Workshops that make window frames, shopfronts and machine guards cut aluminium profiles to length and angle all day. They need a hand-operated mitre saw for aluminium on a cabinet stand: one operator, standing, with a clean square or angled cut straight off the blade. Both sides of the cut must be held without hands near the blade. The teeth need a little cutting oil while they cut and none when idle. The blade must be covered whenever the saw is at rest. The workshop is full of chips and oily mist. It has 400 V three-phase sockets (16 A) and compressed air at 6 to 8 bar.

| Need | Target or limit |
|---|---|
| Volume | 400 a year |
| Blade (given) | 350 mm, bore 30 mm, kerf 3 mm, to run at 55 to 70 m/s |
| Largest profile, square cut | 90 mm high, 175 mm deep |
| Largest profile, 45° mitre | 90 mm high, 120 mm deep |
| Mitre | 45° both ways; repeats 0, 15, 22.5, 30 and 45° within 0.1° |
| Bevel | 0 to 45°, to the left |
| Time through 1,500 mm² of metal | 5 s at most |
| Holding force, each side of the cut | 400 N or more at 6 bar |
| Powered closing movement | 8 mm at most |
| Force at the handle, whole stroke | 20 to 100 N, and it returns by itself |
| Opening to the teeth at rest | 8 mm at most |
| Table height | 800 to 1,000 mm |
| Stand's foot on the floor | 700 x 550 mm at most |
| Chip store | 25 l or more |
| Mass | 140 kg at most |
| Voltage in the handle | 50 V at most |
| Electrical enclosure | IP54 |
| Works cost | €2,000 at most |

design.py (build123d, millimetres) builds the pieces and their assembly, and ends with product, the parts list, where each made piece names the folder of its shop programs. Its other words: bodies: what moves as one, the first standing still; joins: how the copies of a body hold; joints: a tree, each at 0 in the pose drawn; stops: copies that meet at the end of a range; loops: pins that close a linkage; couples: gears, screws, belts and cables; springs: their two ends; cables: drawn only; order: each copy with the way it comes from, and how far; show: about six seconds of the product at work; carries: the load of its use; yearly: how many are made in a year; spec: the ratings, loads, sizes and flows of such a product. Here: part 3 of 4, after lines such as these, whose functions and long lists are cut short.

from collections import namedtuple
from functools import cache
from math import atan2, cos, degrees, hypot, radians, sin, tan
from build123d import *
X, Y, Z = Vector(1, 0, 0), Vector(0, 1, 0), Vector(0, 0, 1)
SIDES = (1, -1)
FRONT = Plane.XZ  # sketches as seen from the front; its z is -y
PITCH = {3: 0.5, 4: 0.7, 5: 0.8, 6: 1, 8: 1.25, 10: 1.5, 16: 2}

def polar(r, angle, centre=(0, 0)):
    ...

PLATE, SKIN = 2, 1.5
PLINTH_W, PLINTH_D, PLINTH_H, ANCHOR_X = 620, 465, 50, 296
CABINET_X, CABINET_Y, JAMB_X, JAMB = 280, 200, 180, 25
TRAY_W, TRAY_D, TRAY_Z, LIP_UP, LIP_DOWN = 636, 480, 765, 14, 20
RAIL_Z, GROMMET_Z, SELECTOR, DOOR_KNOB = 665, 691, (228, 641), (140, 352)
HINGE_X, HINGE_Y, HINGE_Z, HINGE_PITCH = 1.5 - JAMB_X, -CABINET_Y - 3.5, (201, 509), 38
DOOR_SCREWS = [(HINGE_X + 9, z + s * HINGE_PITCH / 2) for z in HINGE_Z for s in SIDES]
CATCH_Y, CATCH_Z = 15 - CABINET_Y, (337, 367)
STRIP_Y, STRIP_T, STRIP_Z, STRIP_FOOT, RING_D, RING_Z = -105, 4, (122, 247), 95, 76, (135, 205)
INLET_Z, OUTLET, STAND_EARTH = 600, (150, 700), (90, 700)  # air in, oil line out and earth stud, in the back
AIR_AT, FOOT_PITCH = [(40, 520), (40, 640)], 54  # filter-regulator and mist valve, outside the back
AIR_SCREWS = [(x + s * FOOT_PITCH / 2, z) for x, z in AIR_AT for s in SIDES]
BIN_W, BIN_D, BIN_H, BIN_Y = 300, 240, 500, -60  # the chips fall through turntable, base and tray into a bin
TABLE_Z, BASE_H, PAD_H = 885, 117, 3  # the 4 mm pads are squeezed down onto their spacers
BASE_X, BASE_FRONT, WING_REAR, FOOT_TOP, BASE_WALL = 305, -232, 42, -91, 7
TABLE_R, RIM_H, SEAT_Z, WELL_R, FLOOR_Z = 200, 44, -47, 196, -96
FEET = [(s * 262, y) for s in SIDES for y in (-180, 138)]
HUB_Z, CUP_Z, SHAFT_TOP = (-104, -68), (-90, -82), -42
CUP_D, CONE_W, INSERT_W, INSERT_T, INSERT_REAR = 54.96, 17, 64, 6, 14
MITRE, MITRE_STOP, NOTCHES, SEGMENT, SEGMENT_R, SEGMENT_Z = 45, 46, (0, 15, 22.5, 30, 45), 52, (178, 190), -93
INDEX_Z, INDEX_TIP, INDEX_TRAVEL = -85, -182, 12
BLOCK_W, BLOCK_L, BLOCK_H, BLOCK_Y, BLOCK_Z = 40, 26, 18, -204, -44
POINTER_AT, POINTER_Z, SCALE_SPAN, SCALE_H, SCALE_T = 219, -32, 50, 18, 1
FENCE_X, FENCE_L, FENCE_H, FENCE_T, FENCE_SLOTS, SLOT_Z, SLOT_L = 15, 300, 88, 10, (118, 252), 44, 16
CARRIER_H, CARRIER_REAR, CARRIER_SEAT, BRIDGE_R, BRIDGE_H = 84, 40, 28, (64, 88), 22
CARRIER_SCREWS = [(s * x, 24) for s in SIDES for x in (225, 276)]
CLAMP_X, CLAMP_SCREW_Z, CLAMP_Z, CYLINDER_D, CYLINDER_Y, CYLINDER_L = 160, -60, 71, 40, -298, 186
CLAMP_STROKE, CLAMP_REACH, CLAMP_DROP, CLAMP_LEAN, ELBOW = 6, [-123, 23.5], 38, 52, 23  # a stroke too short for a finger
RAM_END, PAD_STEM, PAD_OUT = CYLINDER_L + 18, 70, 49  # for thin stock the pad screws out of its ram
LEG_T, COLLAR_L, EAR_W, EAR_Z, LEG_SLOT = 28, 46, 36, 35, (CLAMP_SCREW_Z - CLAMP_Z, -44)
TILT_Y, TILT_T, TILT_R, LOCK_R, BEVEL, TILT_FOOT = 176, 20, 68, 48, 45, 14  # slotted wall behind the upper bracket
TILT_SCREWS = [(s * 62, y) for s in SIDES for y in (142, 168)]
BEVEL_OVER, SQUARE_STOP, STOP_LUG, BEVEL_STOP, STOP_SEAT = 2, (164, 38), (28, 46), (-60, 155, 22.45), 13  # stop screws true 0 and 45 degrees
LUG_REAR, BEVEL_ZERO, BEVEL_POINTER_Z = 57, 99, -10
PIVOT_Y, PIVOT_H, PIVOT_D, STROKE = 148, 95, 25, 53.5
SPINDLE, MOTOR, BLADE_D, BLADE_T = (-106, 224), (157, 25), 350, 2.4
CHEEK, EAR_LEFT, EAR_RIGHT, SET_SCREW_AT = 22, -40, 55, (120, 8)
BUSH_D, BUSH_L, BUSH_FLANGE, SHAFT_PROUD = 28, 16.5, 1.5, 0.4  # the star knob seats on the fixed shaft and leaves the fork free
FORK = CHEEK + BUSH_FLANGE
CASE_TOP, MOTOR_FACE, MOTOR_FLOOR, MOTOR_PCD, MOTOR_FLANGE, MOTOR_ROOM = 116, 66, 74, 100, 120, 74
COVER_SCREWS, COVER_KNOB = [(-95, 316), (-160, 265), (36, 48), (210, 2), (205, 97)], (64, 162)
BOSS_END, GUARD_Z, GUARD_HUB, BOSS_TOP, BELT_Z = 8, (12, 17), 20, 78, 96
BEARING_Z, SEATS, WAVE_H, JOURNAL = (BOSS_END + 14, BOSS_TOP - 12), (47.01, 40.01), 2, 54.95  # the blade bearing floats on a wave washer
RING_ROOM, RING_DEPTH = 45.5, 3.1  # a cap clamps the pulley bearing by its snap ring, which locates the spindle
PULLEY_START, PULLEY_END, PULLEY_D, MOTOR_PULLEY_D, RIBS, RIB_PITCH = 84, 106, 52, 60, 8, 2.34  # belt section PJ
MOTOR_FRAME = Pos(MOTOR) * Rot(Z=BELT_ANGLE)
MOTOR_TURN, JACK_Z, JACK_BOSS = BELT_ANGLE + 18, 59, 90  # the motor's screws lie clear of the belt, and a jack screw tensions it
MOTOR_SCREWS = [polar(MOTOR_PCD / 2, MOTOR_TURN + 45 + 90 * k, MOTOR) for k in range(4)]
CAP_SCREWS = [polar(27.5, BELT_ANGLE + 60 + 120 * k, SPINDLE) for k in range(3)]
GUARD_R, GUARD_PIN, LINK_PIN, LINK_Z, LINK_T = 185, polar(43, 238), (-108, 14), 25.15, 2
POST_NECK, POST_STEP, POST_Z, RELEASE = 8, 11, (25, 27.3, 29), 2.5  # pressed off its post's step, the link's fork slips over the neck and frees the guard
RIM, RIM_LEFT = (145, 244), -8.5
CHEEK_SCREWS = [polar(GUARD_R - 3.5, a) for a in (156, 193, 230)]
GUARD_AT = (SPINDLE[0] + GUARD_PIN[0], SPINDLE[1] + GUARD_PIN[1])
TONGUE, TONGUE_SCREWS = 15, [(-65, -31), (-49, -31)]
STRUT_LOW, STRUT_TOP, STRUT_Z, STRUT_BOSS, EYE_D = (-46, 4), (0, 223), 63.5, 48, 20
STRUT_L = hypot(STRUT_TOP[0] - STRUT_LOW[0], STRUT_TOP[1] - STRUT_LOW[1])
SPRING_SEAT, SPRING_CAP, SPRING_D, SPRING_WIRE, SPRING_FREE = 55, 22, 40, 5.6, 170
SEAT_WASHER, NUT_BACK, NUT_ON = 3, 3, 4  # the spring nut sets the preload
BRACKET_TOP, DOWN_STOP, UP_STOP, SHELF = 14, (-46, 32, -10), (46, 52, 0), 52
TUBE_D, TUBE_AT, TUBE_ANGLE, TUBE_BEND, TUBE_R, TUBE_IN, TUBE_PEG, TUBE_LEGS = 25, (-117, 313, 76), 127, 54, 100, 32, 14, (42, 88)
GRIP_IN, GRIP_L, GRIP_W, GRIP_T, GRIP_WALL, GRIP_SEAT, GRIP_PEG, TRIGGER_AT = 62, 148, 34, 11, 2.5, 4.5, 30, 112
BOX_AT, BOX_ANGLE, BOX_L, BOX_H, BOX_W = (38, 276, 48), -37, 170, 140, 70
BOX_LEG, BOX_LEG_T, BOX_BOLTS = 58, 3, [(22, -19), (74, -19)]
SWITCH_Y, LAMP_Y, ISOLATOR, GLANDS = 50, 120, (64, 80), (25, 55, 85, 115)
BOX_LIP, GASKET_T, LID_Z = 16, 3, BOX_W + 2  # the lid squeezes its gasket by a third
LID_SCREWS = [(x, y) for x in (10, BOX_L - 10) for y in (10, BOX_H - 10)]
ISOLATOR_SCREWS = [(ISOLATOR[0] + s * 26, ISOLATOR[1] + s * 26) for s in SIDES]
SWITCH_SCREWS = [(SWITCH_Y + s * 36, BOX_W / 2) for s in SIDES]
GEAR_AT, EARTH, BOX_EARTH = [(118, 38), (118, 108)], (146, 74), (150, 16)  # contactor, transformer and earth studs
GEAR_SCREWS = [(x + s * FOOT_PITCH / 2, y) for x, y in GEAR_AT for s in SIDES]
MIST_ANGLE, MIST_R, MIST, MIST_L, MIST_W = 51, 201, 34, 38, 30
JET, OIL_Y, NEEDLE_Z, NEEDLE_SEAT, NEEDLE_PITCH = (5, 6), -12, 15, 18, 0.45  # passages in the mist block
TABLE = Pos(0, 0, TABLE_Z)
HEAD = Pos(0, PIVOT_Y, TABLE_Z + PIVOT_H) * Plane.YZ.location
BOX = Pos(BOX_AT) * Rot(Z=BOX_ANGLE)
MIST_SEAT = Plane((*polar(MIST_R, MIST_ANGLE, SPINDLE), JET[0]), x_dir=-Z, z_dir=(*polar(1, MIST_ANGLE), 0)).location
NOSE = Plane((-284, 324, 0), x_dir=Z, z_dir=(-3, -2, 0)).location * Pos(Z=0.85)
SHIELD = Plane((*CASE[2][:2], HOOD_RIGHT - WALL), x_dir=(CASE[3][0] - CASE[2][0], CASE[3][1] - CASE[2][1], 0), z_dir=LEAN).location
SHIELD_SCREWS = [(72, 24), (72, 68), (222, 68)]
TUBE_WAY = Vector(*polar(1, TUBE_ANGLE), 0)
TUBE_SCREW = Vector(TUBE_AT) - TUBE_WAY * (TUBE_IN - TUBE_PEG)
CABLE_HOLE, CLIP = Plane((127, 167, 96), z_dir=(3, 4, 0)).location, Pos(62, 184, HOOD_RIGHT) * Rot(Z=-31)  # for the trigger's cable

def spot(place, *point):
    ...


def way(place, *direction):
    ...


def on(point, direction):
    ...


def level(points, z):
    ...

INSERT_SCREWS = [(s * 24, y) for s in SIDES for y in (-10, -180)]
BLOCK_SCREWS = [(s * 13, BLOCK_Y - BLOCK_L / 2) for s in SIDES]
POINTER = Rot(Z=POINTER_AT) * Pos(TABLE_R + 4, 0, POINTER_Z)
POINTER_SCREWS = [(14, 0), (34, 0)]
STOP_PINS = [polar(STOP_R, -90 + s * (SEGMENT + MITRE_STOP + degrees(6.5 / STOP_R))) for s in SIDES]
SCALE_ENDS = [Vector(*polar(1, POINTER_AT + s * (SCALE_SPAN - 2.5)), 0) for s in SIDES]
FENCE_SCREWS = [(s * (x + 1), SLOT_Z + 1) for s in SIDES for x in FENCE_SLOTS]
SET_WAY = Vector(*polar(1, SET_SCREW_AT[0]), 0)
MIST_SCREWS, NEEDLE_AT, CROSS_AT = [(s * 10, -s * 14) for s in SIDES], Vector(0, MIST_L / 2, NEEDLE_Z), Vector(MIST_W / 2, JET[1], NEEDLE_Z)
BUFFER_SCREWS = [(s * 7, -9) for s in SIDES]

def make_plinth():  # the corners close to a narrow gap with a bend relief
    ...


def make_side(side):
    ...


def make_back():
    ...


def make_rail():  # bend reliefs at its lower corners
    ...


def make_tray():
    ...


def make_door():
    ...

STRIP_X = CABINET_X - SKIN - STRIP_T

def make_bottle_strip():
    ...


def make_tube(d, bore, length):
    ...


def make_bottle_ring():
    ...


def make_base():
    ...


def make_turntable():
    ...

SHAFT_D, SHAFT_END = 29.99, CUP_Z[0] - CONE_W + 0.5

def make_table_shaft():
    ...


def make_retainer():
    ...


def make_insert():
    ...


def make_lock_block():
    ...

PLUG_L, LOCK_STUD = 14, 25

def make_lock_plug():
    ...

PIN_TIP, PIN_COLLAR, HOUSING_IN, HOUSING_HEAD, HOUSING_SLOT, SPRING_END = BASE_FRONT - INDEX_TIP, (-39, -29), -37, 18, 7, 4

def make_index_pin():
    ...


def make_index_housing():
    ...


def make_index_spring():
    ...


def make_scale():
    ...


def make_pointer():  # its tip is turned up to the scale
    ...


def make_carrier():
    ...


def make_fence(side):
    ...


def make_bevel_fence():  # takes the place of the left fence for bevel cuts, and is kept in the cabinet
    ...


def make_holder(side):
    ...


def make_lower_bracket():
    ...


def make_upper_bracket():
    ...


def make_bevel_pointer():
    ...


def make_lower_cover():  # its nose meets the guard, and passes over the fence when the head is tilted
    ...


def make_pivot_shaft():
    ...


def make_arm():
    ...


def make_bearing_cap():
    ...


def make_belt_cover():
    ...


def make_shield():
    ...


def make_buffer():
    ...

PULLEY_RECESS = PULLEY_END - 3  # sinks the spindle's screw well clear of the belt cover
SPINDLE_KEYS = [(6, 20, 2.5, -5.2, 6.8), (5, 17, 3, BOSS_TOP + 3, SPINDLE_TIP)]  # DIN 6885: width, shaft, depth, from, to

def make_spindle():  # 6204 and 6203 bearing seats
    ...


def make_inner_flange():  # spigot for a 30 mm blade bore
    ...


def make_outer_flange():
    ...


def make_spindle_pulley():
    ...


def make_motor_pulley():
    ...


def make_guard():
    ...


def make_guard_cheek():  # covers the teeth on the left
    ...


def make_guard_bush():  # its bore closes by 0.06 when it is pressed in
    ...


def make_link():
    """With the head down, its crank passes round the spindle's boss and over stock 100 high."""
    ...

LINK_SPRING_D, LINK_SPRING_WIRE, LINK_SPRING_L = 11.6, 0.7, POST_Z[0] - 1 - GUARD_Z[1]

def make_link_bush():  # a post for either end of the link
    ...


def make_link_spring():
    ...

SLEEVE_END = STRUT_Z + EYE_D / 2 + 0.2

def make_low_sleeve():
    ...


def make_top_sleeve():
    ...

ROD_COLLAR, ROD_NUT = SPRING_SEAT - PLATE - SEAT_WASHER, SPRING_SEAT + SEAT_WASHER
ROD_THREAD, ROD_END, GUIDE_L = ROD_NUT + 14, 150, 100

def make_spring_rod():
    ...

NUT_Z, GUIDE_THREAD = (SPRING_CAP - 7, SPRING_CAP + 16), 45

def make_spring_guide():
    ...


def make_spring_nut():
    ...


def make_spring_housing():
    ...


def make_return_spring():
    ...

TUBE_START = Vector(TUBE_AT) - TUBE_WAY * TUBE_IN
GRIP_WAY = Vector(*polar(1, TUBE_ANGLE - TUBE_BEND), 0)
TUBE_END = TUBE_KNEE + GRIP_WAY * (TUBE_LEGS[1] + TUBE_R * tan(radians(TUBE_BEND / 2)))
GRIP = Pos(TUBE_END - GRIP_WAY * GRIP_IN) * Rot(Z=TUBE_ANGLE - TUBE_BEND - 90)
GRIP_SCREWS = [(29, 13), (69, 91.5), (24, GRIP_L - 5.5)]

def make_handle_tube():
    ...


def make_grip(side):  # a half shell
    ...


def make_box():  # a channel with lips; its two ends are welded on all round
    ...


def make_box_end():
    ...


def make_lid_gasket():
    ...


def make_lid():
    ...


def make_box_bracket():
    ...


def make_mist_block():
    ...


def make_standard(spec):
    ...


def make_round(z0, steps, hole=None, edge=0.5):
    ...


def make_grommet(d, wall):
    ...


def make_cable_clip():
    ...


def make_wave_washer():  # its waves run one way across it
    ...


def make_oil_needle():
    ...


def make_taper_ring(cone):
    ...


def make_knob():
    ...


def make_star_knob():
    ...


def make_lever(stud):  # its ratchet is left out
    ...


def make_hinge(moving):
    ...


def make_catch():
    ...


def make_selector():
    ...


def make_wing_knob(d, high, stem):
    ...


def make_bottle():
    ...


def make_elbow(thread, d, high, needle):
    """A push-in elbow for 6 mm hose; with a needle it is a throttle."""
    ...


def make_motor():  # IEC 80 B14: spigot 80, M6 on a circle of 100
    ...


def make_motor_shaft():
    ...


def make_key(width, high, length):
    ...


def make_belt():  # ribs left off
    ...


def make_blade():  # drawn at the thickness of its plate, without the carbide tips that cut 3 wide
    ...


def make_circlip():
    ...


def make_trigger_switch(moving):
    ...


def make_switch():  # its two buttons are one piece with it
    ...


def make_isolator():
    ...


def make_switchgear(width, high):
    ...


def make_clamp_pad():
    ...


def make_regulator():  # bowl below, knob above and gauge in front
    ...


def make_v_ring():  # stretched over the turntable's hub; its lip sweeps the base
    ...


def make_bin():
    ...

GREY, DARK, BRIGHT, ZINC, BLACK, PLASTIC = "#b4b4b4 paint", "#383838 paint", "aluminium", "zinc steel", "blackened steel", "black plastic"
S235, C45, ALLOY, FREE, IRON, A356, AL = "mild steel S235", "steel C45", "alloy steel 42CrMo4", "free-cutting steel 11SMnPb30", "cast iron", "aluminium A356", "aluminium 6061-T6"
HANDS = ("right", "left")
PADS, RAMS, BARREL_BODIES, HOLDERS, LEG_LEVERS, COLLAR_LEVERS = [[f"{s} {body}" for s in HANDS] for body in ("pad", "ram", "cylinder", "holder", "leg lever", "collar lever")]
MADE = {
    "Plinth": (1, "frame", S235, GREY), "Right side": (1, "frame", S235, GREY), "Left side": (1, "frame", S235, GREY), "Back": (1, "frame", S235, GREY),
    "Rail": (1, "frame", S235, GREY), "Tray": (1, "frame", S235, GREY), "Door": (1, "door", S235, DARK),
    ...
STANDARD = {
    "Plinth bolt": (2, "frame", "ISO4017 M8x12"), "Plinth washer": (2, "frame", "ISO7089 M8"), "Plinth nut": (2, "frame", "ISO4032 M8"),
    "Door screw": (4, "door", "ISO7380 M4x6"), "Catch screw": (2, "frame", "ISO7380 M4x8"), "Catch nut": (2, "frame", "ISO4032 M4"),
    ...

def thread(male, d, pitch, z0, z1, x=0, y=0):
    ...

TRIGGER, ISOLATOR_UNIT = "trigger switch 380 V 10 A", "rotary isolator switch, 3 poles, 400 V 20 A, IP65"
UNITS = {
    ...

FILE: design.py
    "Circlip": (1, "arm", "circlip DIN 471 55x2", "spring steel", BLACK, 11), "Wave washer": (1, "arm", "bearing preload wave washer 40x46x0.5, 3.3 high, 175 N at 2", "spring steel", BLACK, 1.4),
    "Blade screw": (1, "spindle", "socket screw M10x25, left-hand thread", ALLOY, BLACK, 26, thread(True, 10, 1.5, 0, -25) | {"left": True}),

    "Earth washer": (4, ("frame", "arm", "arm", "arm"), "toothed lock washer DIN 6797 M4", "spring steel", ZINC, 0.2), "Plug": (1, "frame", "mains plug IEC 60309, 4 poles, 400 V 16 A", "PA6", "red plastic", 150),
    "Trigger switch": (1, "arm", TRIGGER, "PA6-GF30 V0", PLASTIC, 20), "Trigger": (1, "trigger", TRIGGER, "PA6-GF30 V0", PLASTIC, 5),
    "Main switch": (1, "arm", "no-volt release switch with 4 A overload trip, 3 poles, 400 V, IP54", "PA6-GF30 V0", "#505050 plastic", 150),
    "Isolator": (1, "arm", ISOLATOR_UNIT, "PA6-GF30 V0", "#c8c8c8 plastic", 120), "Isolator knob": (1, "isolator", ISOLATOR_UNIT, "PA6-GF30 V0", "#606060 plastic", 20),
    "Pilot lamp": (1, "arm", "pilot lamp 24 V 0.5 W M10x0.75, IP65", "brass C360", "chrome", 8, thread(True, 10, 0.75, 0, -12)),
    "Contactor": (1, "arm", "mini contactor, 3 poles, 400 V 20 A, rectified low-consumption coil 24 V AC, 3.5 VA to pull in and to hold", "PA6-GF30 V0", "#505050 plastic", 180),
    "Transformer": (1, "arm", "control transformer 400/24 V 10 VA with 0.5 A fuse", "PA6-GF30 V0", "#305080 plastic", 280)}
BEARINGS = {"Blade bearing": (20, 28.6, 47, 14, BOSS_END), "Pulley bearing": (17, 24.4, 40, 12, BEARING_Z[1])}
STRUT_WAY = (Vector(STRUT_TOP) - Vector(STRUT_LOW)).normalized()
STRUT = HEAD * Plane((*STRUT_LOW, STRUT_Z), x_dir=Z, z_dir=STRUT_WAY).location
GUIDE = STRUT * Pos(Z=STRUT_L) * Rot(X=180)
AXLE, ROTOR, CASING, INDEX = HEAD * Pos(SPINDLE), HEAD * Pos(MOTOR), HEAD * BOX, TABLE * Pos(0, BASE_FRONT, INDEX_Z) * FRONT.location
CLAMPS = [TABLE * Pos(s * CLAMP_X, BASE_FRONT, CLAMP_Z) * FRONT.location for s in SIDES]
BARRELS = [TABLE * Pos(s * CLAMP_X, CYLINDER_Y, CLAMP_Z) * Rot(X=-90) for s in SIDES]
BOTTLE = (STRIP_X - RING_D / 2, STRIP_Y)
LINK_POST, JACK = HEAD * Pos(LINK_PIN), HEAD * MOTOR_FRAME * Pos(Z=JACK_Z)
AIR_UNITS = [Plane((x, CABINET_Y - SKIN, z), x_dir=-X, z_dir=Y).location for x, z in AIR_AT]
LEGS = [c * Pos(0, LEG_SLOT[0], LEG_T) for c in CLAMPS]
EARS = [c * Pos(s * (EAR_W / 2 - 0.5), EAR_Z, COLLAR_L / 2) * Rot(Y=s * 90) for c, s in zip(CLAMPS, SIDES)]
LOCK = TABLE * FRONT.location * Pos(0, BLOCK_Z + BLOCK_H / 2, TABLE_R)
NOZZLE = HEAD * MIST_SEAT
NEEDLE = NOZZLE * on(NEEDLE_AT, Y)
STUDS = [on((STAND_EARTH[0], CABINET_Y - SKIN, STAND_EARTH[1]), Y), CASING * on((*BOX_EARTH, 0), -Z), CASING * on((*EARTH, LID_Z), -Z)]  # stand, box and lid
PLUG_AT = (-40, 380, 28)
SAG = [(310, 590), (360, 490)]  # the lines to the head hang in loops behind the stand, which feed stroke, mitre and bevel


def fit(name, frame, points, direction=Z):
    """Copies of a standard part, its axis along the direction."""
    return [frame * on(p, direction) * make_standard((STANDARD | UNITS)[name][2]) for p in points]


def bearing(name, inner):
    bore, ring, outside, width, z = BEARINGS[name]
    snap_ring = [(outside, width - RING_DEPTH), (44.6, width - 2)] if name == "Pulley bearing" else []
    return AXLE * Pos(Z=z) * (make_tube(ring, bore, width) if inner else make_round(0, [*snap_ring, (outside, width)], (0, [(ring + 0.2, width)]), 0))


if __name__ == "__main__":
    floor, knob, cup, cone = Pos(), make_knob(), make_taper_ring(False), make_taper_ring(True)
    ring, cover, bush, throttle = make_bottle_ring(), make_lower_cover(), make_link_bush(), make_elbow(10, 15, 17, 17)
    grommet, wide, box_end = make_grommet(20, SKIN), make_tube(30, 8.4, 3), make_box_end()
    pivot_bush = make_round(CHEEK, [(35, FORK), (BUSH_D + 0.05, CHEEK + BUSH_L)], (CHEEK, [(PIVOT_D, CHEEK + BUSH_L)]), 0.3)
    races = [TABLE * Pos(Z=CUP_Z[1]), TABLE * Pos(Z=CUP_Z[0]) * Rot(X=180)]
    earths = [*[s * Pos(Z=0.8) for s in STUDS], CASING * Pos(*EARTH, SKIN)]
    anchors = [(s * ANCHOR_X, 0) for s in SIDES]
    assembly = Compound(children=[
        Pos(Z=PLINTH_H) * Rot(X=180) * make_plinth(),  # Plinth-1
        floor * make_side(1),  # Right side-1
        floor * make_side(-1),  # Left side-1
        floor * make_back(),  # Back-1
        floor * make_rail(),  # Rail-1
        floor * make_tray(),  # Tray-1
        floor * make_door(),  # Door-1
        floor * make_bottle_strip(),  # Bottle strip-1
        *[Pos(*BOTTLE, z) * ring for z in RING_Z],  # Bottle ring
        Pos(*BOTTLE, STRIP_FOOT) * make_bottle(),  # Oil bottle-1
        *fit("Strip screw", floor, [(CABINET_X, STRIP_Y, z) for z in STRIP_Z], X),  # Strip screw
        *fit("Plinth bolt", floor, level(anchors, PLINTH_H + 1.6)),  # Plinth bolt
        *fit("Plinth washer", floor, level(anchors, PLINTH_H)),  # Plinth washer
        *fit("Plinth nut", floor, level(anchors, PLINTH_H - PLATE), -Z),  # Plinth nut
        *[Pos(HINGE_X, HINGE_Y, z) * make_hinge(False) for z in HINGE_Z],  # Hinge leaf
        *[Pos(HINGE_X, HINGE_Y, z) * make_hinge(True) for z in HINGE_Z],  # Door leaf
        *fit("Door screw", floor, [(x, -CABINET_Y, z) for x, z in DOOR_SCREWS], -Y),  # Door screw
        floor * make_catch(),  # Door catch-1

        *fit("Catch screw", floor, [(JAMB_X - 2, CATCH_Y, z) for z in CATCH_Z], -X),  # Catch screw
        *fit("Catch nut", floor, [(JAMB_X + SKIN, CATCH_Y, z) for z in CATCH_Z], X),  # Catch nut
        *[place * knob for place in (FRONT.location * Pos(*DOOR_KNOB, CABINET_Y), INDEX * Pos(Z=HOUSING_HEAD + 1), HEAD * Pos(*COVER_KNOB, CASE_TOP + SKIN))],  # Knob
        *fit("Knob screw", FRONT.location, [(*DOOR_KNOB, CABINET_Y - PLATE)], -Z) + fit("Knob screw", HEAD, [(*COVER_KNOB, CASE_TOP)], -Z),  # Knob screw
        FRONT.location * Pos(*SELECTOR, CABINET_Y) * make_selector(),  # Selector valve-1

        FRONT.location * Pos(*SELECTOR, CABINET_Y + 9.2) * Rot(Z=30) * make_wing_knob(21.5, 20, 19),  # Selector knob-1
        FRONT.location * Pos(*SELECTOR, CABINET_Y) * make_round(0, [(32, 8)], (0, [(22, 8)]), 2),  # Bezel-1
        *[on(p, v) * grommet for p, v in (((0, -CABINET_Y, GROMMET_Z), -Y), ((OUTLET[0], CABINET_Y - SKIN, OUTLET[1]), Y))],  # Grommet
        on((OUTLET[0], CABINET_Y - SKIN, INLET_Z), Y) * make_round(-14, [(14, 0), (19, 14)], (-14, [(6, 14)])),  # Air inlet-1
        on((OUTLET[0], CABINET_Y - 2 * SKIN, INLET_Z), -Y) * make_tube(20, 14, 4),  # Inlet nut-1
        AIR_UNITS[0] * make_regulator(),  # Regulator-1
        AIR_UNITS[1] * make_switchgear(26, 55),  # Mist valve-1
        *fit("Air screw", floor, [(x, CABINET_Y - SKIN + 3, z) for x, z in AIR_SCREWS], Y),  # Air screw
        *fit("Air nut", floor, [(x, CABINET_Y - 2 * SKIN, z) for x, z in AIR_SCREWS], -Y),  # Air nut
        Pos(0, BIN_Y, PLINTH_H) * make_bin(),  # Chip bin-1
        *[Pos(*p, TRAY_Z) * make_tube(30, 12, PAD_H + 1) for p in FEET],  # Rubber pad
        *[Pos(*p, TRAY_Z) * make_tube(12, 8.4, PAD_H) for p in FEET],  # Pad spacer
        *fit("Base screw", floor, level(FEET, TRAY_Z - PLATE - 1.6), -Z),  # Base screw
        *fit("Base washer", floor, level(FEET, TRAY_Z - PLATE), -Z),  # Base washer
        TABLE * make_base(),  # Base-1
        TABLE * make_turntable(),  # Turntable-1
        TABLE * make_table_shaft(),  # Table shaft-1
        *[place * cup for place in races],  # Bearing cup
        *[place * cone for place in races],  # Bearing cone
        TABLE * Pos(Z=HUB_Z[1]) * make_v_ring(),  # V-ring-1
        TABLE * Pos(Z=SHAFT_END - 0.5) * make_tube(28, 11, 0.5),  # Shim-1
        races[1] * Pos(Z=CONE_W) * make_retainer(),  # Retainer-1
        *fit("Retainer screw", races[1], [(0, 0, CONE_W + 8)]),  # Retainer screw
        *fit("Centre screw", TABLE, [(0, 0, -INSERT_T - 25)]),  # Centre screw
        *fit("Mitre stop", TABLE, level(STOP_PINS, FLOOR_Z - 0.5)),  # Mitre stop
        TABLE * make_insert(),  # Kerf insert-1
        *fit("Insert screw", TABLE, level(INSERT_SCREWS, 0)),  # Insert screw
        TABLE * make_scale(),  # Mitre scale-1
        *[c for v in SCALE_ENDS for c in fit("Scale screw", TABLE, [v * (TABLE_R + SCALE_T) - Z * SCALE_H / 2], v)],  # Scale screw
        TABLE * POINTER * make_pointer(),  # Pointer-1
        *fit("Pointer screw", TABLE * POINTER, level(POINTER_SCREWS, SKIN)) + fit("Pointer screw", HEAD, [(LUG_REAR + SKIN, 0, BEVEL_POINTER_Z)], X),  # Pointer screw
        TABLE * make_lock_block(),  # Lock block-1
        *fit("Block screw", TABLE, level(BLOCK_SCREWS, BLOCK_Z + BLOCK_H - 6)),  # Block screw
        LOCK * make_lock_plug(),  # Lock plug-1
        LOCK * Pos(Z=PLUG_L + LOCK_STUD) * Rot(Z=-25) * make_lever(LOCK_STUD),  # Lock lever-1
        INDEX * make_index_housing(),  # Index housing-1
        INDEX * make_index_pin(),  # Index pin-1
        INDEX * Pos(Z=PIN_COLLAR[1]) * make_index_spring(),  # Index spring-1
        INDEX * Pos(-13, 0, HOUSING_SLOT + 2) * Rot(Y=90) * make_round(0, [(3, 26)]),  # Roll pin-1
        TABLE * make_carrier(),  # Fence carrier-1
        *fit("Carrier screw", TABLE, level(CARRIER_SCREWS, CARRIER_SEAT)),  # Carrier screw
        TABLE * Pos(Z=1) * FRONT.location * make_fence(1),  # Right fence-1
        TABLE * Pos(Z=1) * FRONT.location * make_fence(-1),  # Left fence-1
        Pos(FENCE_X + FENCE_L / 2, BIN_Y + BIN_D / 2 + 20, PLINTH_H + FENCE_T) * make_bevel_fence(),  # Bevel fence-1
        *fit("Fence screw", TABLE, [(x, 5, z) for x, z in FENCE_SCREWS], -Y),  # Fence screw
        CLAMPS[0] * make_holder(1),  # Right holder-1
        CLAMPS[1] * make_holder(-1),  # Left holder-1
        *[place * make_standard("ISO7089 M10") for place in LEGS + EARS],  # Lever washer
        *[place * Pos(Z=2) * Rot(Z=-62) * make_lever(45) for place in LEGS],  # Leg lever
        *[place * Pos(Z=2) * Rot(Z=a) * make_lever(35) for place, a in zip(EARS, (-90, -28))],  # Collar lever
        *[b * make_round(0, [(CYLINDER_D - 0.04, CYLINDER_L)], (0, [(10, 8), (3, CYLINDER_L - 90), (16.1, CYLINDER_L)]), 1) for b in BARRELS],  # Cylinder
        *[b * make_round(CYLINDER_L - 90, [(16, RAM_END)], (RAM_END - PAD_STEM - 3, [(10, RAM_END)]), 1) for b in BARRELS],  # Ram
        *[b * Pos(Z=RAM_END) * make_clamp_pad() for b in BARRELS],  # Clamp pad
        *[place * throttle for place in (*[b * Rot(Y=180) * Rot(Z=90) for b in BARRELS], NOZZLE * Pos(*JET, MIST) * Rot(Z=-50))],  # Throttle
        TABLE * make_lower_bracket(),  # Lower bracket-1
        *fit("Bracket screw", TABLE, level(TILT_SCREWS, TILT_FOOT - 6)),  # Bracket screw
        HEAD * make_upper_bracket(),  # Upper bracket-1
        TABLE * on((0, TILT_Y, 0), Y) * make_round(-16, [(10, 0), (11.96, TILT_T + 0.1), (18, TILT_T + 9)], edge=0.3),  # Tilt screw-1
        *fit("Bevel bolt", TABLE, [(0, TILT_Y + TILT_T + 2, LOCK_R)], Y),  # Bevel bolt
        *fit("Bevel washer", TABLE, [(0, TILT_Y + TILT_T, LOCK_R)], Y),  # Bevel washer
        *fit("Square stop", TABLE, [(CHEEK - 0.05 + 35, *SQUARE_STOP)], X),  # Square stop
        *fit("Bevel stop", TABLE, [BEVEL_STOP]),  # Bevel stop
        *fit("Bevel nut", TABLE, [(STOP_LUG[1] - 0.15, *SQUARE_STOP)], X) + fit("Bevel nut", TABLE, [(*BEVEL_STOP[:2], STOP_SEAT)]),  # Bevel nut
        HEAD * Pos(Z=BEVEL_POINTER_Z) * make_bevel_pointer(),  # Bevel pointer-1
        *fit("Down stop", HEAD, [Vector(DOWN_STOP) - Y * 5.3], Y),  # Down stop
        *fit("Up stop", HEAD, [Vector(UP_STOP) - Y * 5.3], Y),  # Up stop
        *fit("Stop nut", HEAD, [(x, BRACKET_TOP - 1, z) for x, _, z in (DOWN_STOP, UP_STOP)], Y),  # Stop nut
        *[HEAD * Pos(Z=z) * cover for z in (TONGUE, -TONGUE - PLATE)],  # Lower cover
        *fit("Tongue screw", HEAD, level(TONGUE_SCREWS, -TONGUE - PLATE), -Z),  # Tongue screw
        HEAD * make_arm(),  # Arm-1
        HEAD * make_pivot_shaft(),  # Pivot shaft-1
        *[HEAD * Rot(X=a) * pivot_bush for a in (0, 180)],  # Pivot bush
        *fit("Set screw", HEAD, [SET_WAY * (PIVOT_D / 2 + 11.98) + Z * SET_SCREW_AT[1]], SET_WAY),  # Set screw
        *fit("Tube screw", HEAD, [TUBE_SCREW + Z * (TUBE_D / 2 + 12)]),  # Tube screw
        HEAD * Pos(Z=EAR_LEFT - SHAFT_PROUD - 3) * Rot(X=180) * make_star_knob(),  # Star knob-1
        *[place * wide for place in (HEAD * Pos(Z=EAR_LEFT - SHAFT_PROUD - 3), AXLE * Pos(Z=PULLEY_RECESS))],  # Wide washer
        AXLE * make_spindle(),  # Spindle-1
        bearing("Blade bearing", False),  # Blade bearing outer-1
        bearing("Blade bearing", True),  # Blade bearing inner-1
        AXLE * Pos(Z=BEARING_Z[0]) * make_wave_washer(),  # Wave washer-1
        bearing("Pulley bearing", False),  # Pulley bearing outer-1
        bearing("Pulley bearing", True),  # Pulley bearing inner-1
        HEAD * Pos(Z=BOSS_TOP) * make_bearing_cap(),  # Bearing cap-1
        *fit("Cap screw", HEAD, level(CAP_SCREWS, BOSS_TOP + PLATE)),  # Cap screw
        AXLE * Pos(7.5, 0, SPINDLE_KEYS[0][3]) * make_key(6, 4, 12),  # Flange key-1
        AXLE * Pos(5.5, 0, BOSS_TOP + 3) * make_key(5, 5, 20),  # Pulley key-1
        AXLE * make_inner_flange(),  # Inner flange-1
        AXLE * make_blade(),  # Blade-1
        AXLE * Pos(Z=-BLADE_T / 2) * Rot(X=180) * make_outer_flange(),  # Outer flange-1
        *fit("Blade washer", AXLE, [(0, 0, -BLADE_T / 2 - 9)], -Z),  # Blade washer
        AXLE * on((0, 0, -BLADE_T / 2 - 11), -Z) * make_standard("ISO4762 M10x25"),  # Blade screw-1
        AXLE * make_spindle_pulley(),  # Spindle pulley-1
        *fit("Spindle screw", AXLE, [(0, 0, PULLEY_RECESS + 3)]),  # Spindle screw
        ROTOR * make_motor(),  # Motor-1
        ROTOR * make_motor_shaft(),  # Motor shaft-1
        ROTOR * Pos(6, 0, MOTOR_FACE + 8) * make_key(6, 6, 28),  # Motor key-1
        ROTOR * make_motor_pulley(),  # Motor pulley-1
        ROTOR * Pos(Z=PULLEY_END + 1) * make_tube(25, 6.4, 2),  # Rotor washer-1
        *fit("Rotor screw", ROTOR, [(0, 0, PULLEY_END + 3)]),  # Rotor screw
        *fit("Motor screw", HEAD, level(MOTOR_SCREWS, MOTOR_FLOOR + 1.6)),  # Motor screw
        *fit("Motor washer", HEAD, level(MOTOR_SCREWS, MOTOR_FLOOR)),  # Motor washer
        *fit("Jack screw", JACK, [-X * (MOTOR_FLANGE / 2 + 40)], -X),  # Jack screw
        *fit("Jack nut", JACK, [-X * (JACK_BOSS - 0.4)], -X),  # Jack nut
        HEAD * make_belt(),  # Belt-1
        HEAD * Pos(Z=CASE_TOP) * make_belt_cover(),  # Belt cover-1
        *fit("Cover screw", HEAD, level(COVER_SCREWS, CASE_TOP + SKIN)),  # Cover screw
        HEAD * SHIELD * make_shield(),  # Belt shield-1
        *fit("Shield screw", HEAD * SHIELD, level(SHIELD_SCREWS, SKIN)),  # Shield screw
        HEAD * NOSE * make_buffer(),  # Nose buffer-1
        *fit("Buffer screw", HEAD * NOSE, level(BUFFER_SCREWS, 4)),  # Buffer screw
        AXLE * make_guard(),  # Guard-1
        AXLE * make_guard_bush(),  # Guard bush-1
        AXLE * Pos(Z=RIM_LEFT - SKIN) * make_guard_cheek(),  # Guard cheek-1
        *fit("Cheek screw", AXLE, level(CHEEK_SCREWS, RIM_LEFT - SKIN), -Z),  # Cheek screw
        AXLE * Pos(Z=GUARD_Z[0] - 2.1) * make_circlip(),  # Circlip-1
        HEAD * Pos(*GUARD_AT, LINK_Z) * Rot(Z=degrees(atan2(LINK_PIN[1] - GUARD_AT[1], LINK_PIN[0] - GUARD_AT[0]))) * make_link(),  # Guard link-1
        *[place * bush for place in (HEAD * Pos(GUARD_AT), LINK_POST)],  # Link bush
        HEAD * Pos(*GUARD_AT, GUARD_Z[1]) * make_tube(13, 8.2, POST_Z[0] - GUARD_Z[1]),  # Link spacer-1
        LINK_POST * Pos(Z=POST_Z[0]) * make_round(-5.5, [(10, -1), (15, 0)], (-5.5, [(POST_NECK, 0)]), 0),  # Release bush-1
        LINK_POST * Pos(Z=GUARD_Z[1]) * make_link_spring(),  # Link spring-1
        *fit("Guard screw", HEAD, [(*GUARD_AT, GUARD_Z[0])], -Z),  # Guard screw
        *fit("Link screw", HEAD, [(*LINK_PIN, TONGUE)], -Z),  # Link screw
        *fit("Lock nut", HEAD, level(TONGUE_SCREWS, TONGUE + PLATE)),  # Lock nut
        HEAD * Pos(STRUT_LOW) * make_low_sleeve(),  # Low sleeve-1
        HEAD * Pos(STRUT_TOP) * make_top_sleeve(),  # Top sleeve-1
        *fit("Strut washer", HEAD, level([STRUT_LOW, STRUT_TOP], SLEEVE_END)),  # Strut washer
        *fit("Low strut screw", HEAD, [(*STRUT_LOW, SLEEVE_END + 1.6)]),  # Low strut screw
        *fit("Top strut screw", HEAD, [(*STRUT_TOP, SLEEVE_END + 1.6)]),  # Top strut screw
        STRUT * make_spring_rod(),  # Spring rod-1
        STRUT * make_spring_housing(),  # Spring housing-1
        *[STRUT * Pos(Z=z) * make_tube(28, 10.5, SEAT_WASHER) for z in (ROD_COLLAR, SPRING_SEAT)],  # Seat washer
        *fit("Rod nut", STRUT, [(0, 0, ROD_NUT)]),  # Rod nut
        STRUT * Pos(Z=SPRING_SEAT) * make_return_spring(),  # Return spring-1
        GUIDE * make_spring_guide(),  # Spring guide-1
        GUIDE * make_spring_nut(),  # Spring nut-1
        HEAD * CABLE_HOLE * make_grommet(12, 6.2),  # Cable grommet-1
        HEAD * CLIP * make_cable_clip(),  # Cable clip-1
        *fit("Clip screw", HEAD * CLIP, [Z]),  # Clip screw
        HEAD * make_handle_tube(),  # Handle tube-1
        HEAD * GRIP * make_grip(1),  # Right grip-1
        HEAD * GRIP * make_grip(-1),  # Left grip-1
        *fit("Grip screw", HEAD * GRIP, level(GRIP_SCREWS, -GRIP_SEAT), -Z),  # Grip screw
        HEAD * GRIP * Pos(0, TRIGGER_AT) * make_trigger_switch(False),  # Trigger switch-1
        HEAD * GRIP * Pos(0, TRIGGER_AT) * make_trigger_switch(True),  # Trigger-1
        CASING * make_box(),  # Control box-1
        CASING * make_box_bracket(),  # Box bracket-1

        *[CASING * Pos(Y=y) * FRONT.location * box_end for y in (SKIN, BOX_H)],  # Box end
        CASING * Pos(Z=LID_Z) * make_lid(),  # Box lid-1
        CASING * Pos(Z=LID_Z - GASKET_T) * make_lid_gasket(),  # Lid gasket-1
        *fit("Box bolt", CASING, level(BOX_BOLTS, BOX_LEG + BOX_LEG_T + 1.6)),  # Box bolt

        *fit("Box washer", CASING, level(BOX_BOLTS, BOX_LEG + BOX_LEG_T)),  # Box washer
        CASING * Plane((0, SWITCH_Y, BOX_W / 2), x_dir=Y, z_dir=-X).location * make_switch(),  # Main switch-1
        CASING * on((0, LAMP_Y, BOX_W / 2), -X) * make_round(-22, [(10, 0), (14, 3), (9, 8)], edge=1),  # Pilot lamp-1
        *fit("Lamp nut", CASING, [(SKIN, LAMP_Y, BOX_W / 2)], X),  # Lamp nut
        CASING * Pos(*ISOLATOR, LID_Z + SKIN) * make_isolator(),  # Isolator-1
        CASING * Pos(*ISOLATOR, LID_Z + SKIN + 18.2) * make_wing_knob(56, 22, 12),  # Isolator knob-1
        CASING * Pos(*GEAR_AT[0], SKIN) * make_switchgear(45, 55),  # Contactor-1
        CASING * Pos(*GEAR_AT[1], SKIN) * make_switchgear(40, 42),  # Transformer-1
        *fit("Gear screw", CASING, level(GEAR_SCREWS, 0), -Z),  # Gear screw
        *fit("Gear nut", CASING, level(GEAR_SCREWS, SKIN + 3)),  # Gear nut
        *fit("Tapping screw", CASING, level(ISOLATOR_SCREWS, LID_Z + SKIN + 4) + level(LID_SCREWS, LID_Z + SKIN)),  # Tapping screw
        *fit("Tapping screw", CASING, [(-3, *p) for p in SWITCH_SCREWS], -X),  # Tapping screw
        *fit("Earth screw", CASING, [(*EARTH, 0)], -Z),  # Earth screw
        *[place * make_round(0, [(5.5, 0.8), (4, 10)], edge=0.2) for place in STUDS],  # Earth stud
        *[place * make_tube(8, 4.3, 0.5) for place in earths],  # Earth washer
        *[place * Pos(Z=0.5) * make_standard("ISO4032 M4") for place in earths],  # Earth nut
        on(PLUG_AT, -X) * make_round(0, [(30, 25), (56, 85), (50, 122)], (90, [(44, 122)]), 2),  # Plug-1
        *fit("Gland", CASING, [(BOX_L, y, BOX_W / 2) for y in GLANDS], X),  # Gland
        *fit("Gland nut", CASING, [(BOX_L - SKIN, y, BOX_W / 2) for y in GLANDS], -X),  # Gland nut
        NOZZLE * make_mist_block(),  # Mist block-1
        *fit("Mist screw", NOZZLE, level(MIST_SCREWS, MIST)),  # Mist screw
        NOZZLE * Pos(0, OIL_Y, MIST) * Rot(Z=-90) * make_elbow(5, 8, 19, 0),  # Oil elbow-1
        *fit("Mist plug", NOZZLE, [CROSS_AT], X),  # Mist plug
        NEEDLE * make_round(-5, [(6, 0), (11, 8)], (-5, [(2.52, 3), (2.5, 8)]), 0.3),  # Oil valve-1
        NEEDLE * make_oil_needle(),  # Oil needle-1
    ])


def every(name, last=None):
    return [f"{name}-{k}" for k in range(1, (last or (MADE | STANDARD | UNITS)[name][0]) + 1)]


def put(names, side=None, travel=60, **more):
    """A step of assembly; a name without a number stands for all its copies."""
    names = [c for n in names.split(", ") for c in ([n] if n[-1].isdigit() or n[0] == "@" else every(n))]
    return {"put": names, **({} if side is None else {"from": side, "travel": travel}), **more}


def earthing(k, side):
    return [put(f"Earth {n}-{k}", side, 90) for n in ("washer", "nut")]


def group(name, *steps):
    return {"group": name, "steps": steps}


def joint(name, kind, parent, moves, place, span=None, axis=Z, **more):
    return {"name": name, "type": kind, "on": parent, "moves": moves, "at": place.position, "axis": way(place, *axis), **({"range": span} if span else {}), **more}


def lever_joint(name, parent, place):
    return joint(name, "screw", parent, name, place, [0, LOOSE], pitch=PITCH[10])  # a quarter turn frees it; turned on, it comes right out


def clamp_joints(k):
    """Height and lean of a holder, reach of its cylinder, the ram, and the pad, which is set within 4 mm of the work."""
    holder = f"{HANDS[k].title()} holder-1"
    return [lever_joint(LEG_LEVERS[k], "frame", LEGS[k]), lever_joint(COLLAR_LEVERS[k], HOLDERS[k], EARS[k]),
            joint(HOLDERS[k], "turn-slide", "frame", HOLDERS[k], LEGS[k], {"slide": [-CLAMP_DROP, 0], "turn": [-CLAMP_LEAN, CLAMP_LEAN]}, Y, about=Y,
                  after={LEG_LEVERS[k]: LOOSE}, holds_by=[f"Lever washer-{k + 1}", holder]),
            joint(f"{HANDS[k]} reach", "slide", HOLDERS[k], BARREL_BODIES[k], CLAMPS[k] * Pos(Z=COLLAR_L / 2), CLAMP_REACH, -Z, comes_out=True,
                  after={COLLAR_LEVERS[k]: LOOSE}, holds_by=[f"Cylinder-{k + 1}", holder]),
            joint(f"{HANDS[k]} clamp", "slide", BARREL_BODIES[k], RAMS[k], BARRELS[k], [0, CLAMP_STROKE], holds_by="load"),
            joint(PADS[k], "screw", RAMS[k], PADS[k], BARRELS[k] * Pos(Z=RAM_END), [0, PAD_OUT * 360 / PITCH[10]], pitch=PITCH[10])]


def cable(d, finish, *points):
    """Each point: body, frame, place, direction."""
    return {"d": d, "finish": finish, "through": [[body, spot(frame, *p), way(frame, *v)] for body, frame, p, v in points]}


def sag(x, outward=True):
    """The points of a hanging loop, from the stand outward or back to it."""
    points = [((x, *p), v) for p, v in zip(SAG, (-Z, Y))]
    return [("frame", ROOM, p, v if outward else -v) for p, v in (points if outward else points[::-1])]


def wire(colour, a, b):
    return cable(2, f"{colour} plastic", *[("arm", CASING, p, Vector(b) - Vector(a)) for p in (a, b)])


pieces = {n: {"folder": n.lower().replace(" ", "_"), "material": m, "finish": f} for n, (_, _, m, f) in MADE.items()}
pieces |= {n: {"bought": s} for n, (_, _, s) in STANDARD.items()}
pieces |= {n: {"bought": s, "material": m, "finish": f, "grams": g, "threads": t} for n, (_, _, s, m, f, g, *t) in UNITS.items()}
pieces["Circlip"]["flexible"] = pieces["Wave washer"]["flexible"] = True
pieces["Spring guide"]["threads"], pieces["Spring nut"]["threads"] = [thread(True, 16, PITCH[16], NUT_Z[0], GUIDE_THREAD)], [thread(False, 16, PITCH[16], *NUT_Z)]
for name in ("Fence screw", "Strip screw", "Scale screw"):
    pieces[name]["finish"] = ZINC
bodies = {"frame": []}
for name, (count, body, *_) in (MADE | STANDARD | UNITS).items():
    for k, copy in enumerate(every(name)):
        bodies.setdefault(body if isinstance(body, str) else body[k], []).append(copy)
ROOM = Pos()
STAND_WELDS = [("Plinth", "Right side"), ("Plinth", "Left side"), ("Back", "Right side"), ("Back", "Left side"), ("Rail", "Right side"), ("Rail", "Left side"), ("Tray", "Right side"), ("Tray", "Left side")]
OUT_OF_MOUTH, LOOSE, NEEDLE_SHUT = way(HEAD, *polar(420, 228)), 90, -360 / NEEDLE_PITCH

product = {
    "name": "Aluminium cutting mitre saw on stand",
    "yearly": 400,
    "pieces": pieces,
    "bodies": bodies,
    "joins": [
        *[[f"{a}-1", f"{b}-1", "weld"] for a, b in STAND_WELDS], ["Box bracket-1", "Box end-1", "weld"],  # stitched, not seam-welded
        *[[c, "Control box-1", "weld"] for c in every("Box end")], ["Lid gasket-1", "Box lid-1", "glue"],
        *[[c, "Left side-1", "weld"] for c in every("Hinge leaf")], *[[c, "Bottle strip-1", "weld"] for c in every("Bottle ring")],
        *[[c, sheet, "weld"] for c, sheet in zip(every("Earth stud"), ("Back-1", "Control box-1", "Box lid-1"))],
        ["Oil bottle-1", "Bottle strip-1", "rests"], ["Bevel fence-1", "Plinth-1", "rests"], ["Chip bin-1", "Plinth-1", "rests"],
        ["Grommet-1", "Rail-1", "snap"], ["Grommet-2", "Back-1", "snap"], ["Cable grommet-1", "Arm-1", "snap"], ["Circlip-1", "Arm-1", "snap"],
        *[[c, "Base-1", "press"] for c in (*every("Bearing cup"), "Index housing-1")], ["Roll pin-1", "Index pin-1", "press"], ["Guard bush-1", "Guard-1", "press"],
        *[[c, "Arm-1", "press"] for c in every("Pivot bush")], ["V-ring-1", "Turntable-1", "press"], *[[f"{n} inner-1", "Spindle-1", "press"] for n in BEARINGS]],
    # Screws of the head and the table's shaft that have no lock nut go in with thread-locker, and the mist plug with sealant; neither is listed
    "joints": [
        joint("door", "hinge", "frame", "door", Pos(HINGE_X, HINGE_Y, HINGE_Z[0]), [0, 180], -Z, holds_by=["Door catch-1", "Door-1"]),  # the magnet holds it shut; open, it swings freely
        joint("selector", "hinge", "frame", "selector", FRONT.location * Pos(*SELECTOR, CABINET_Y), [-60, 0]),
        *clamp_joints(0), *clamp_joints(1),
        joint("index", "slide", "frame", "index", INDEX, [0, INDEX_TRAVEL]),  # pulled and turned, the pin also parks on its roll pin
        lever_joint("lock", "frame", LOCK * Pos(Z=PLUG_L)),
        # From 22.5 degrees on, the clamp on the blade's side is leaned outward or taken off first; the fences stay as set in their slots
        joint("mitre", "hinge", "frame", "table", TABLE, [-MITRE_STOP, MITRE_STOP], after={"index": INDEX_TRAVEL, "lock": LOOSE}, holds_by=["Lock plug-1", "Turntable-1"]),
        # A bevel cut needs the bevel fence, the left clamp out of the way and a mitre of 0 or less
        lever_joint("bevel lock", "tilt", TABLE * on((0, TILT_Y, LOCK_R), Y)),
        joint("bevel", "hinge", "table", "tilt", TABLE * Pos(Y=TILT_Y), [0, BEVEL], -Y, after={"bevel lock": LOOSE}, holds_by=["Bevel washer-1", "Lower bracket-1"]),
        joint("chop", "hinge", "tilt", "arm", HEAD, [0, STROKE]),
        joint("guard", "hinge", "arm", "guard", AXLE * Pos(Z=GUARD_Z[1]), [-86.41, 0]),
        joint("link", "hinge", "tilt", "link", HEAD * Pos(*LINK_PIN, LINK_Z), [0, 77.98]),
        joint("rod", "hinge", "tilt", "rod", STRUT, [0, 57.87], X),
        joint("guide", "slide", "rod", "guide", STRUT * Pos(Z=ROD_END), [-38.55, 0]),
        joint("preload", "screw", "guide", "preload", GUIDE * Pos(Z=SPRING_CAP), [mm * 360 / PITCH[16] for mm in (-NUT_BACK, NUT_ON)], pitch=PITCH[16]),
        joint("release", "slide", "tilt", "release", LINK_POST * Pos(Z=POST_Z[0]), [0, RELEASE], -Z),  # for a blade change; the link, which is pressed in with it and lifted off, keeps its hinge
        joint("motor", "hinge", "arm", "rotor", ROTOR * Pos(Z=MOTOR_FACE)),
        joint("blade", "hinge", "arm", "spindle", AXLE * Pos(Z=BEARING_Z[0])),
        joint("trigger", "slide", "arm", "trigger", HEAD * GRIP * Pos(16, TRIGGER_AT), [0, 4], -X),
        joint("needle", "screw", "arm", "needle", NEEDLE, [NEEDLE_SHUT, 0], pitch=NEEDLE_PITCH),
        joint("isolator", "hinge", "arm", "isolator", CASING * Pos(*ISOLATOR, LID_Z), [-90, 0])],
    "stops": [
        {"joint": "door", "at": 0, "between": ["Door-1", "Door catch-1"]},
        {"joint": "index", "at": 0, "between": ["Roll pin-1", "Index housing-1"]}, {"joint": "index", "at": INDEX_TRAVEL, "between": ["Index pin-1", "Index housing-1"]},
        *[{"joint": "mitre", "at": s * MITRE_STOP, "between": ["Turntable-1", c]} for s, c in zip(SIDES, every("Mitre stop"))],
        {"joint": "bevel", "at": 0, "between": ["Upper bracket-1", "Square stop-1"]}, {"joint": "bevel", "at": BEVEL, "between": ["Upper bracket-1", "Bevel stop-1"]},
        {"joint": "release", "at": 0, "between": ["Release bush-1", "Link bush-2"]}, {"joint": "release", "at": RELEASE, "between": ["Release bush-1", "Lower cover-1"]},
        *[{"joint": f"{s} reach", "at": CLAMP_REACH[1], "between": [f"Throttle-{k}", f"{s.title()} holder-1"]} for k, s in enumerate(HANDS, 1)],
        {"joint": "needle", "at": NEEDLE_SHUT, "between": ["Oil needle-1", "Mist block-1"]},
        {"joint": "chop", "at": 0, "between": ["Arm-1", "Up stop-1"]}, {"joint": "chop", "at": STROKE, "between": ["Arm-1", "Down stop-1"]}],
    "loops": [{"between": ["link", "guard"], "at": spot(HEAD, *GUARD_AT, LINK_Z), "axis": X}, {"between": ["guide", "arm"], "at": spot(HEAD, *STRUT_TOP, STRUT_Z), "axis": X}],
    "couples": [{"follows": "blade", "drive": "motor", "between": ["Spindle pulley-1", "Motor pulley-1"], "belt": "Belt-1"}],
    "springs": [
        {"copy": "Index spring-1", "from": ["index", spot(INDEX, 0, 0, PIN_COLLAR[1])], "to": ["frame", spot(INDEX, 0, 0, SPRING_END)]},
        {"copy": "Return spring-1", "from": ["rod", spot(STRUT, 0, 0, SPRING_SEAT)], "to": ["preload", spot(GUIDE, 0, 0, SPRING_CAP)]},
        {"copy": "Link spring-1", "from": ["tilt", spot(LINK_POST, 0, 0, GUARD_Z[1])], "to": ["release", spot(LINK_POST, 0, 0, GUARD_Z[1] + LINK_SPRING_L)]}],
    "cables": [
        cable(6, "clear", (BARREL_BODIES[0], BARRELS[0], (0, ELBOW, -9.5), Y), ("frame", ROOM, (-5, -300, 745), (-1, 0, -2)), ("frame", ROOM, (3, -CABINET_Y - 4, GROMMET_Z), Y),
              ("frame", ROOM, (110, -130, 680), X), ("frame", ROOM, (SELECTOR[0] - 8, 45 - CABINET_Y, SELECTOR[1] + 14), -Y)),
        cable(6, "clear", (BARREL_BODIES[1], BARRELS[1], (0, ELBOW, -9.5), Y), ("frame", ROOM, (-140, -305, 745), (1, 0, -2)), ("frame", ROOM, (-3, -CABINET_Y - 4, GROMMET_Z), Y),
              ("frame", ROOM, (110, -115, 670), X), ("frame", ROOM, (SELECTOR[0] + 8, 45 - CABINET_Y, SELECTOR[1] + 14), -Y)),
        cable(6, "blue plastic", ("frame", ROOM, (OUTLET[0], CABINET_Y - 15, INLET_Z), -Y), ("frame", ROOM, (SELECTOR[0] - 8, 45 - CABINET_Y, SELECTOR[1] - 14), -Y)),
        # The regulator feeds the selector through the non-return valve, and the mist through a valve that opens with the trigger
        cable(6, "blue plastic", ("frame", AIR_UNITS[0], (-21, -7, 23), -X), ("frame", ROOM, (OUTLET[0], CABINET_Y + 50, INLET_Z - 35), Z), ("frame", ROOM, (OUTLET[0], CABINET_Y + 12.5, INLET_Z), -Y)),
        cable(6, "blue plastic", ("frame", AIR_UNITS[0], (-21, 7, 23), -X), ("frame", AIR_UNITS[0], (-60, 65, 23), Y), ("frame", AIR_UNITS[1], (-21, 0, 18), X)),
        *[cable(d, PLASTIC, *start, ("frame", ROOM, (70 - s * 4, 410, 880), Z), ("arm", HEAD, (245, 135, 10 - 18 * s), (-1, 2, 0)), ("arm", HEAD, (118, 300, 10 - 18 * s), (-1, 2, 0)), ("arm", NOZZLE, end, into))
          for d, s, start, end, into in ((6, 1, [("frame", AIR_UNITS[1], (0, 13, 18), (0, 2, 1)), *sag(85)], (*polar(ELBOW, -50, JET), MIST + 9.5), (*polar(-1, -50), 0)),
                                         (4, -1, [("frame", ROOM, (*BOTTLE, STRIP_FOOT + 215), Z), ("frame", ROOM, (OUTLET[0], CABINET_Y, OUTLET[1]), Y), *sag(125)], (0, OIL_Y - ELBOW, MIST + 10.5), Y))],
        cable(6, "black rubber", ("arm", CASING, (GEAR_AT[0][0] + 14, GEAR_AT[0][1] + 22.5, BOX_W / 2), Y), *[("arm", CASING, (BOX_L + x, GLANDS[2], BOX_W / 2), X) for x in (-10, 25)],
              ("arm", HEAD, (275, 100, 55), -Y), ("frame", ROOM, (45, 400, 800), -Z), *sag(15, False), ("frame", AIR_UNITS[1], (0, 0, 55), -Z)),
        # The mains cable, 4 x 1.5, is drawn short; the motor's cable also carries the leads of its thermal switch
        cable(9, "black rubber", ("arm", CASING, (ISOLATOR[0] + 20.5, 92, 56), X), ("arm", CASING, (132, 112, 52), X), ("arm", CASING, (BOX_L - 10, GLANDS[3], BOX_W / 2), X), ("arm", CASING, (BOX_L + 25, GLANDS[3], BOX_W / 2), X),
              ("arm", HEAD, (290, 100, 70), -Y), ("frame", ROOM, (40, 430, 700), -Z), ("frame", ROOM, PLUG_AT, -X)),
        cable(9, "black rubber", ("arm", CASING, (GEAR_AT[0][0] + 21, GLANDS[1], BOX_W / 2), X), ("arm", CASING, (BOX_L - 10, GLANDS[1], BOX_W / 2), X), ("arm", CASING, (BOX_L + 25, GLANDS[1], BOX_W / 2), X), ("arm", HEAD, (265, 150, 50), -Z), ("arm", ROTOR * Rot(Z=MOTOR_TURN), (0, 100, 22), -Z)),

        cable(6, "black rubber", ("arm", CASING, (GEAR_AT[0][0] + 21, GLANDS[0], BOX_W / 2), X), ("arm", CASING, (BOX_L + 25, GLANDS[0], BOX_W / 2), X), ("arm", CASING, (BOX_L + 40, 8, 42), -Y),
              ("arm", CASING, (BOX_L, -12, 48), -X), *[("arm", HEAD * CABLE_HOLE, (0, 0, z), -Z) for z in (8, -12)],
              *[("arm", HEAD * CLIP, (x, 9, 4.2), -X) for x in (12, -12)], ("arm", HEAD, (*STRUT_TOP, 98), (-5, 2, 0)), ("arm", HEAD, TUBE_START - TUBE_WAY * 6, TUBE_WAY), ("arm", HEAD, TUBE_START, TUBE_WAY), ("arm", HEAD, Vector(TUBE_AT) + TUBE_WAY * TUBE_LEGS[0], TUBE_WAY),
              ("arm", HEAD, TUBE_END - GRIP_WAY * TUBE_LEGS[1], GRIP_WAY), ("arm", HEAD * GRIP, (0, TRIGGER_AT - 12, 0), Y)),
        # Supply, isolator, main switch, contactor, motor; transformer, trigger, coil and lamp on 24 V; earth, without its ring lugs
        *[wire(c, a, b) for k, c in enumerate(("brown", "black", "grey"))
          for a, b in (((62 + 9 * k, ISOLATOR[1] - 20.5, 48), (36, 42 - 8 * k, 46)), ((36, 26 + 8 * k, 24), (97, 26 + 8 * k, 24)))],

        *[wire(c, (x, GEAR_AT[0][1] + 22.5, z), (x, GEAR_AT[1][1] - 20, z)) for c, x, z in (("brown", 102, 14), ("grey", 108, 14), ("red", 124, 24), ("blue", 116, 24))],
        *[wire(c, (97, y, 20), (22, LAMP_Y, z)) for c, y, z in (("red", 116, 33), ("blue", 110, 37))],
        *[wire("green", end, (*EARTH, 6)) for end in ((160, GLANDS[1], 31), (160, GLANDS[3], 31), (*EARTH, LID_Z - 6), (139, 94, 8))],
        cable(3, "green plastic", ("arm", STUDS[1], (0, 0, 6), Z), ("arm", HEAD, (255, 120, 10), (1, -2, 0)), ("frame", ROOM, (56, 405, 880), -Z), *sag(68, False), ("frame", STUDS[0], (0, 0, 6), -Z))],
    "order": [
        put("Plinth"), put("Right side", Z), put("Left side", Z), put("Back", -Y), put("Rail", -Y), put("Tray", Z), put("Hinge leaf, Door leaf", -Y), put("Earth stud-1", Y),
        # The stand is coated here. The plinth's bolts keep its anchor holes until it is bolted to a floor
        *earthing(1, Y), put("Plinth washer", Z), put("Plinth bolt", Z), put("Plinth nut", -Z, 25),
        group("holder", put("Bottle strip"), put("Bottle ring", -X, 90)), put("@holder", path=[[-140, 0, 0], [0, -200, 0]]), put("Strip screw", X),
        put("Oil bottle", path=[[0, 0, 150], [-140, 0, 0], [0, -200, 0]]),
        put("Selector valve, Selector knob", path=[[0, 80, 0], [-120, 0, -40], [0, -160, 0]]), put("Bezel", -Y), put("Grommet-1", -Y), put("Grommet-2", Y),
        put("Air inlet", Y), put("Inlet nut", -Y), put("Regulator, Mist valve", Y), put("Air screw", Y), put("Air nut", -Y),
        put("Door catch", -X), put("Catch screw", -X), put("Catch nut", path=[[15, 0, 0], [0, 60, 0], [-120, 0, 0], [0, -150, 0]]), put("Pad spacer", Z), put("Rubber pad", Z),
        group("table", put("Base"), put("Mitre stop", Z), put("Bearing cup-1, Bearing cone-1", Z), put("Bearing cup-2, Bearing cone-2", -Z),
              group("turntable", put("Turntable"), put("V-ring", -Z), put("Table shaft", -Z), put("Centre screw", Z), put("Kerf insert", Z), put("Insert screw", Z),
                    put("Mitre scale", (*polar(1, POINTER_AT), 0)), *[put(c, v) for c, v in zip(every("Scale screw"), SCALE_ENDS)]),
              put("@turntable", Z, 120), put("Shim", -Z), put("Retainer", -Z), put("Retainer screw", -Z),  # the shim is peeled until the bearings have a light preload
              group("index", put("Index housing"), put("Index spring", Y), put("Index pin", Y, 90), put("Roll pin", X), put("Knob-2", -Y)), put("@index", -Y, 80),
              put("Lock block", Z), put("Block screw", Z), put("Lock plug", -Y), put("Lock lever", -Y), put("Pointer", Z), put("Pointer screw-1, Pointer screw-2", Z)),
        put("@table", Z),
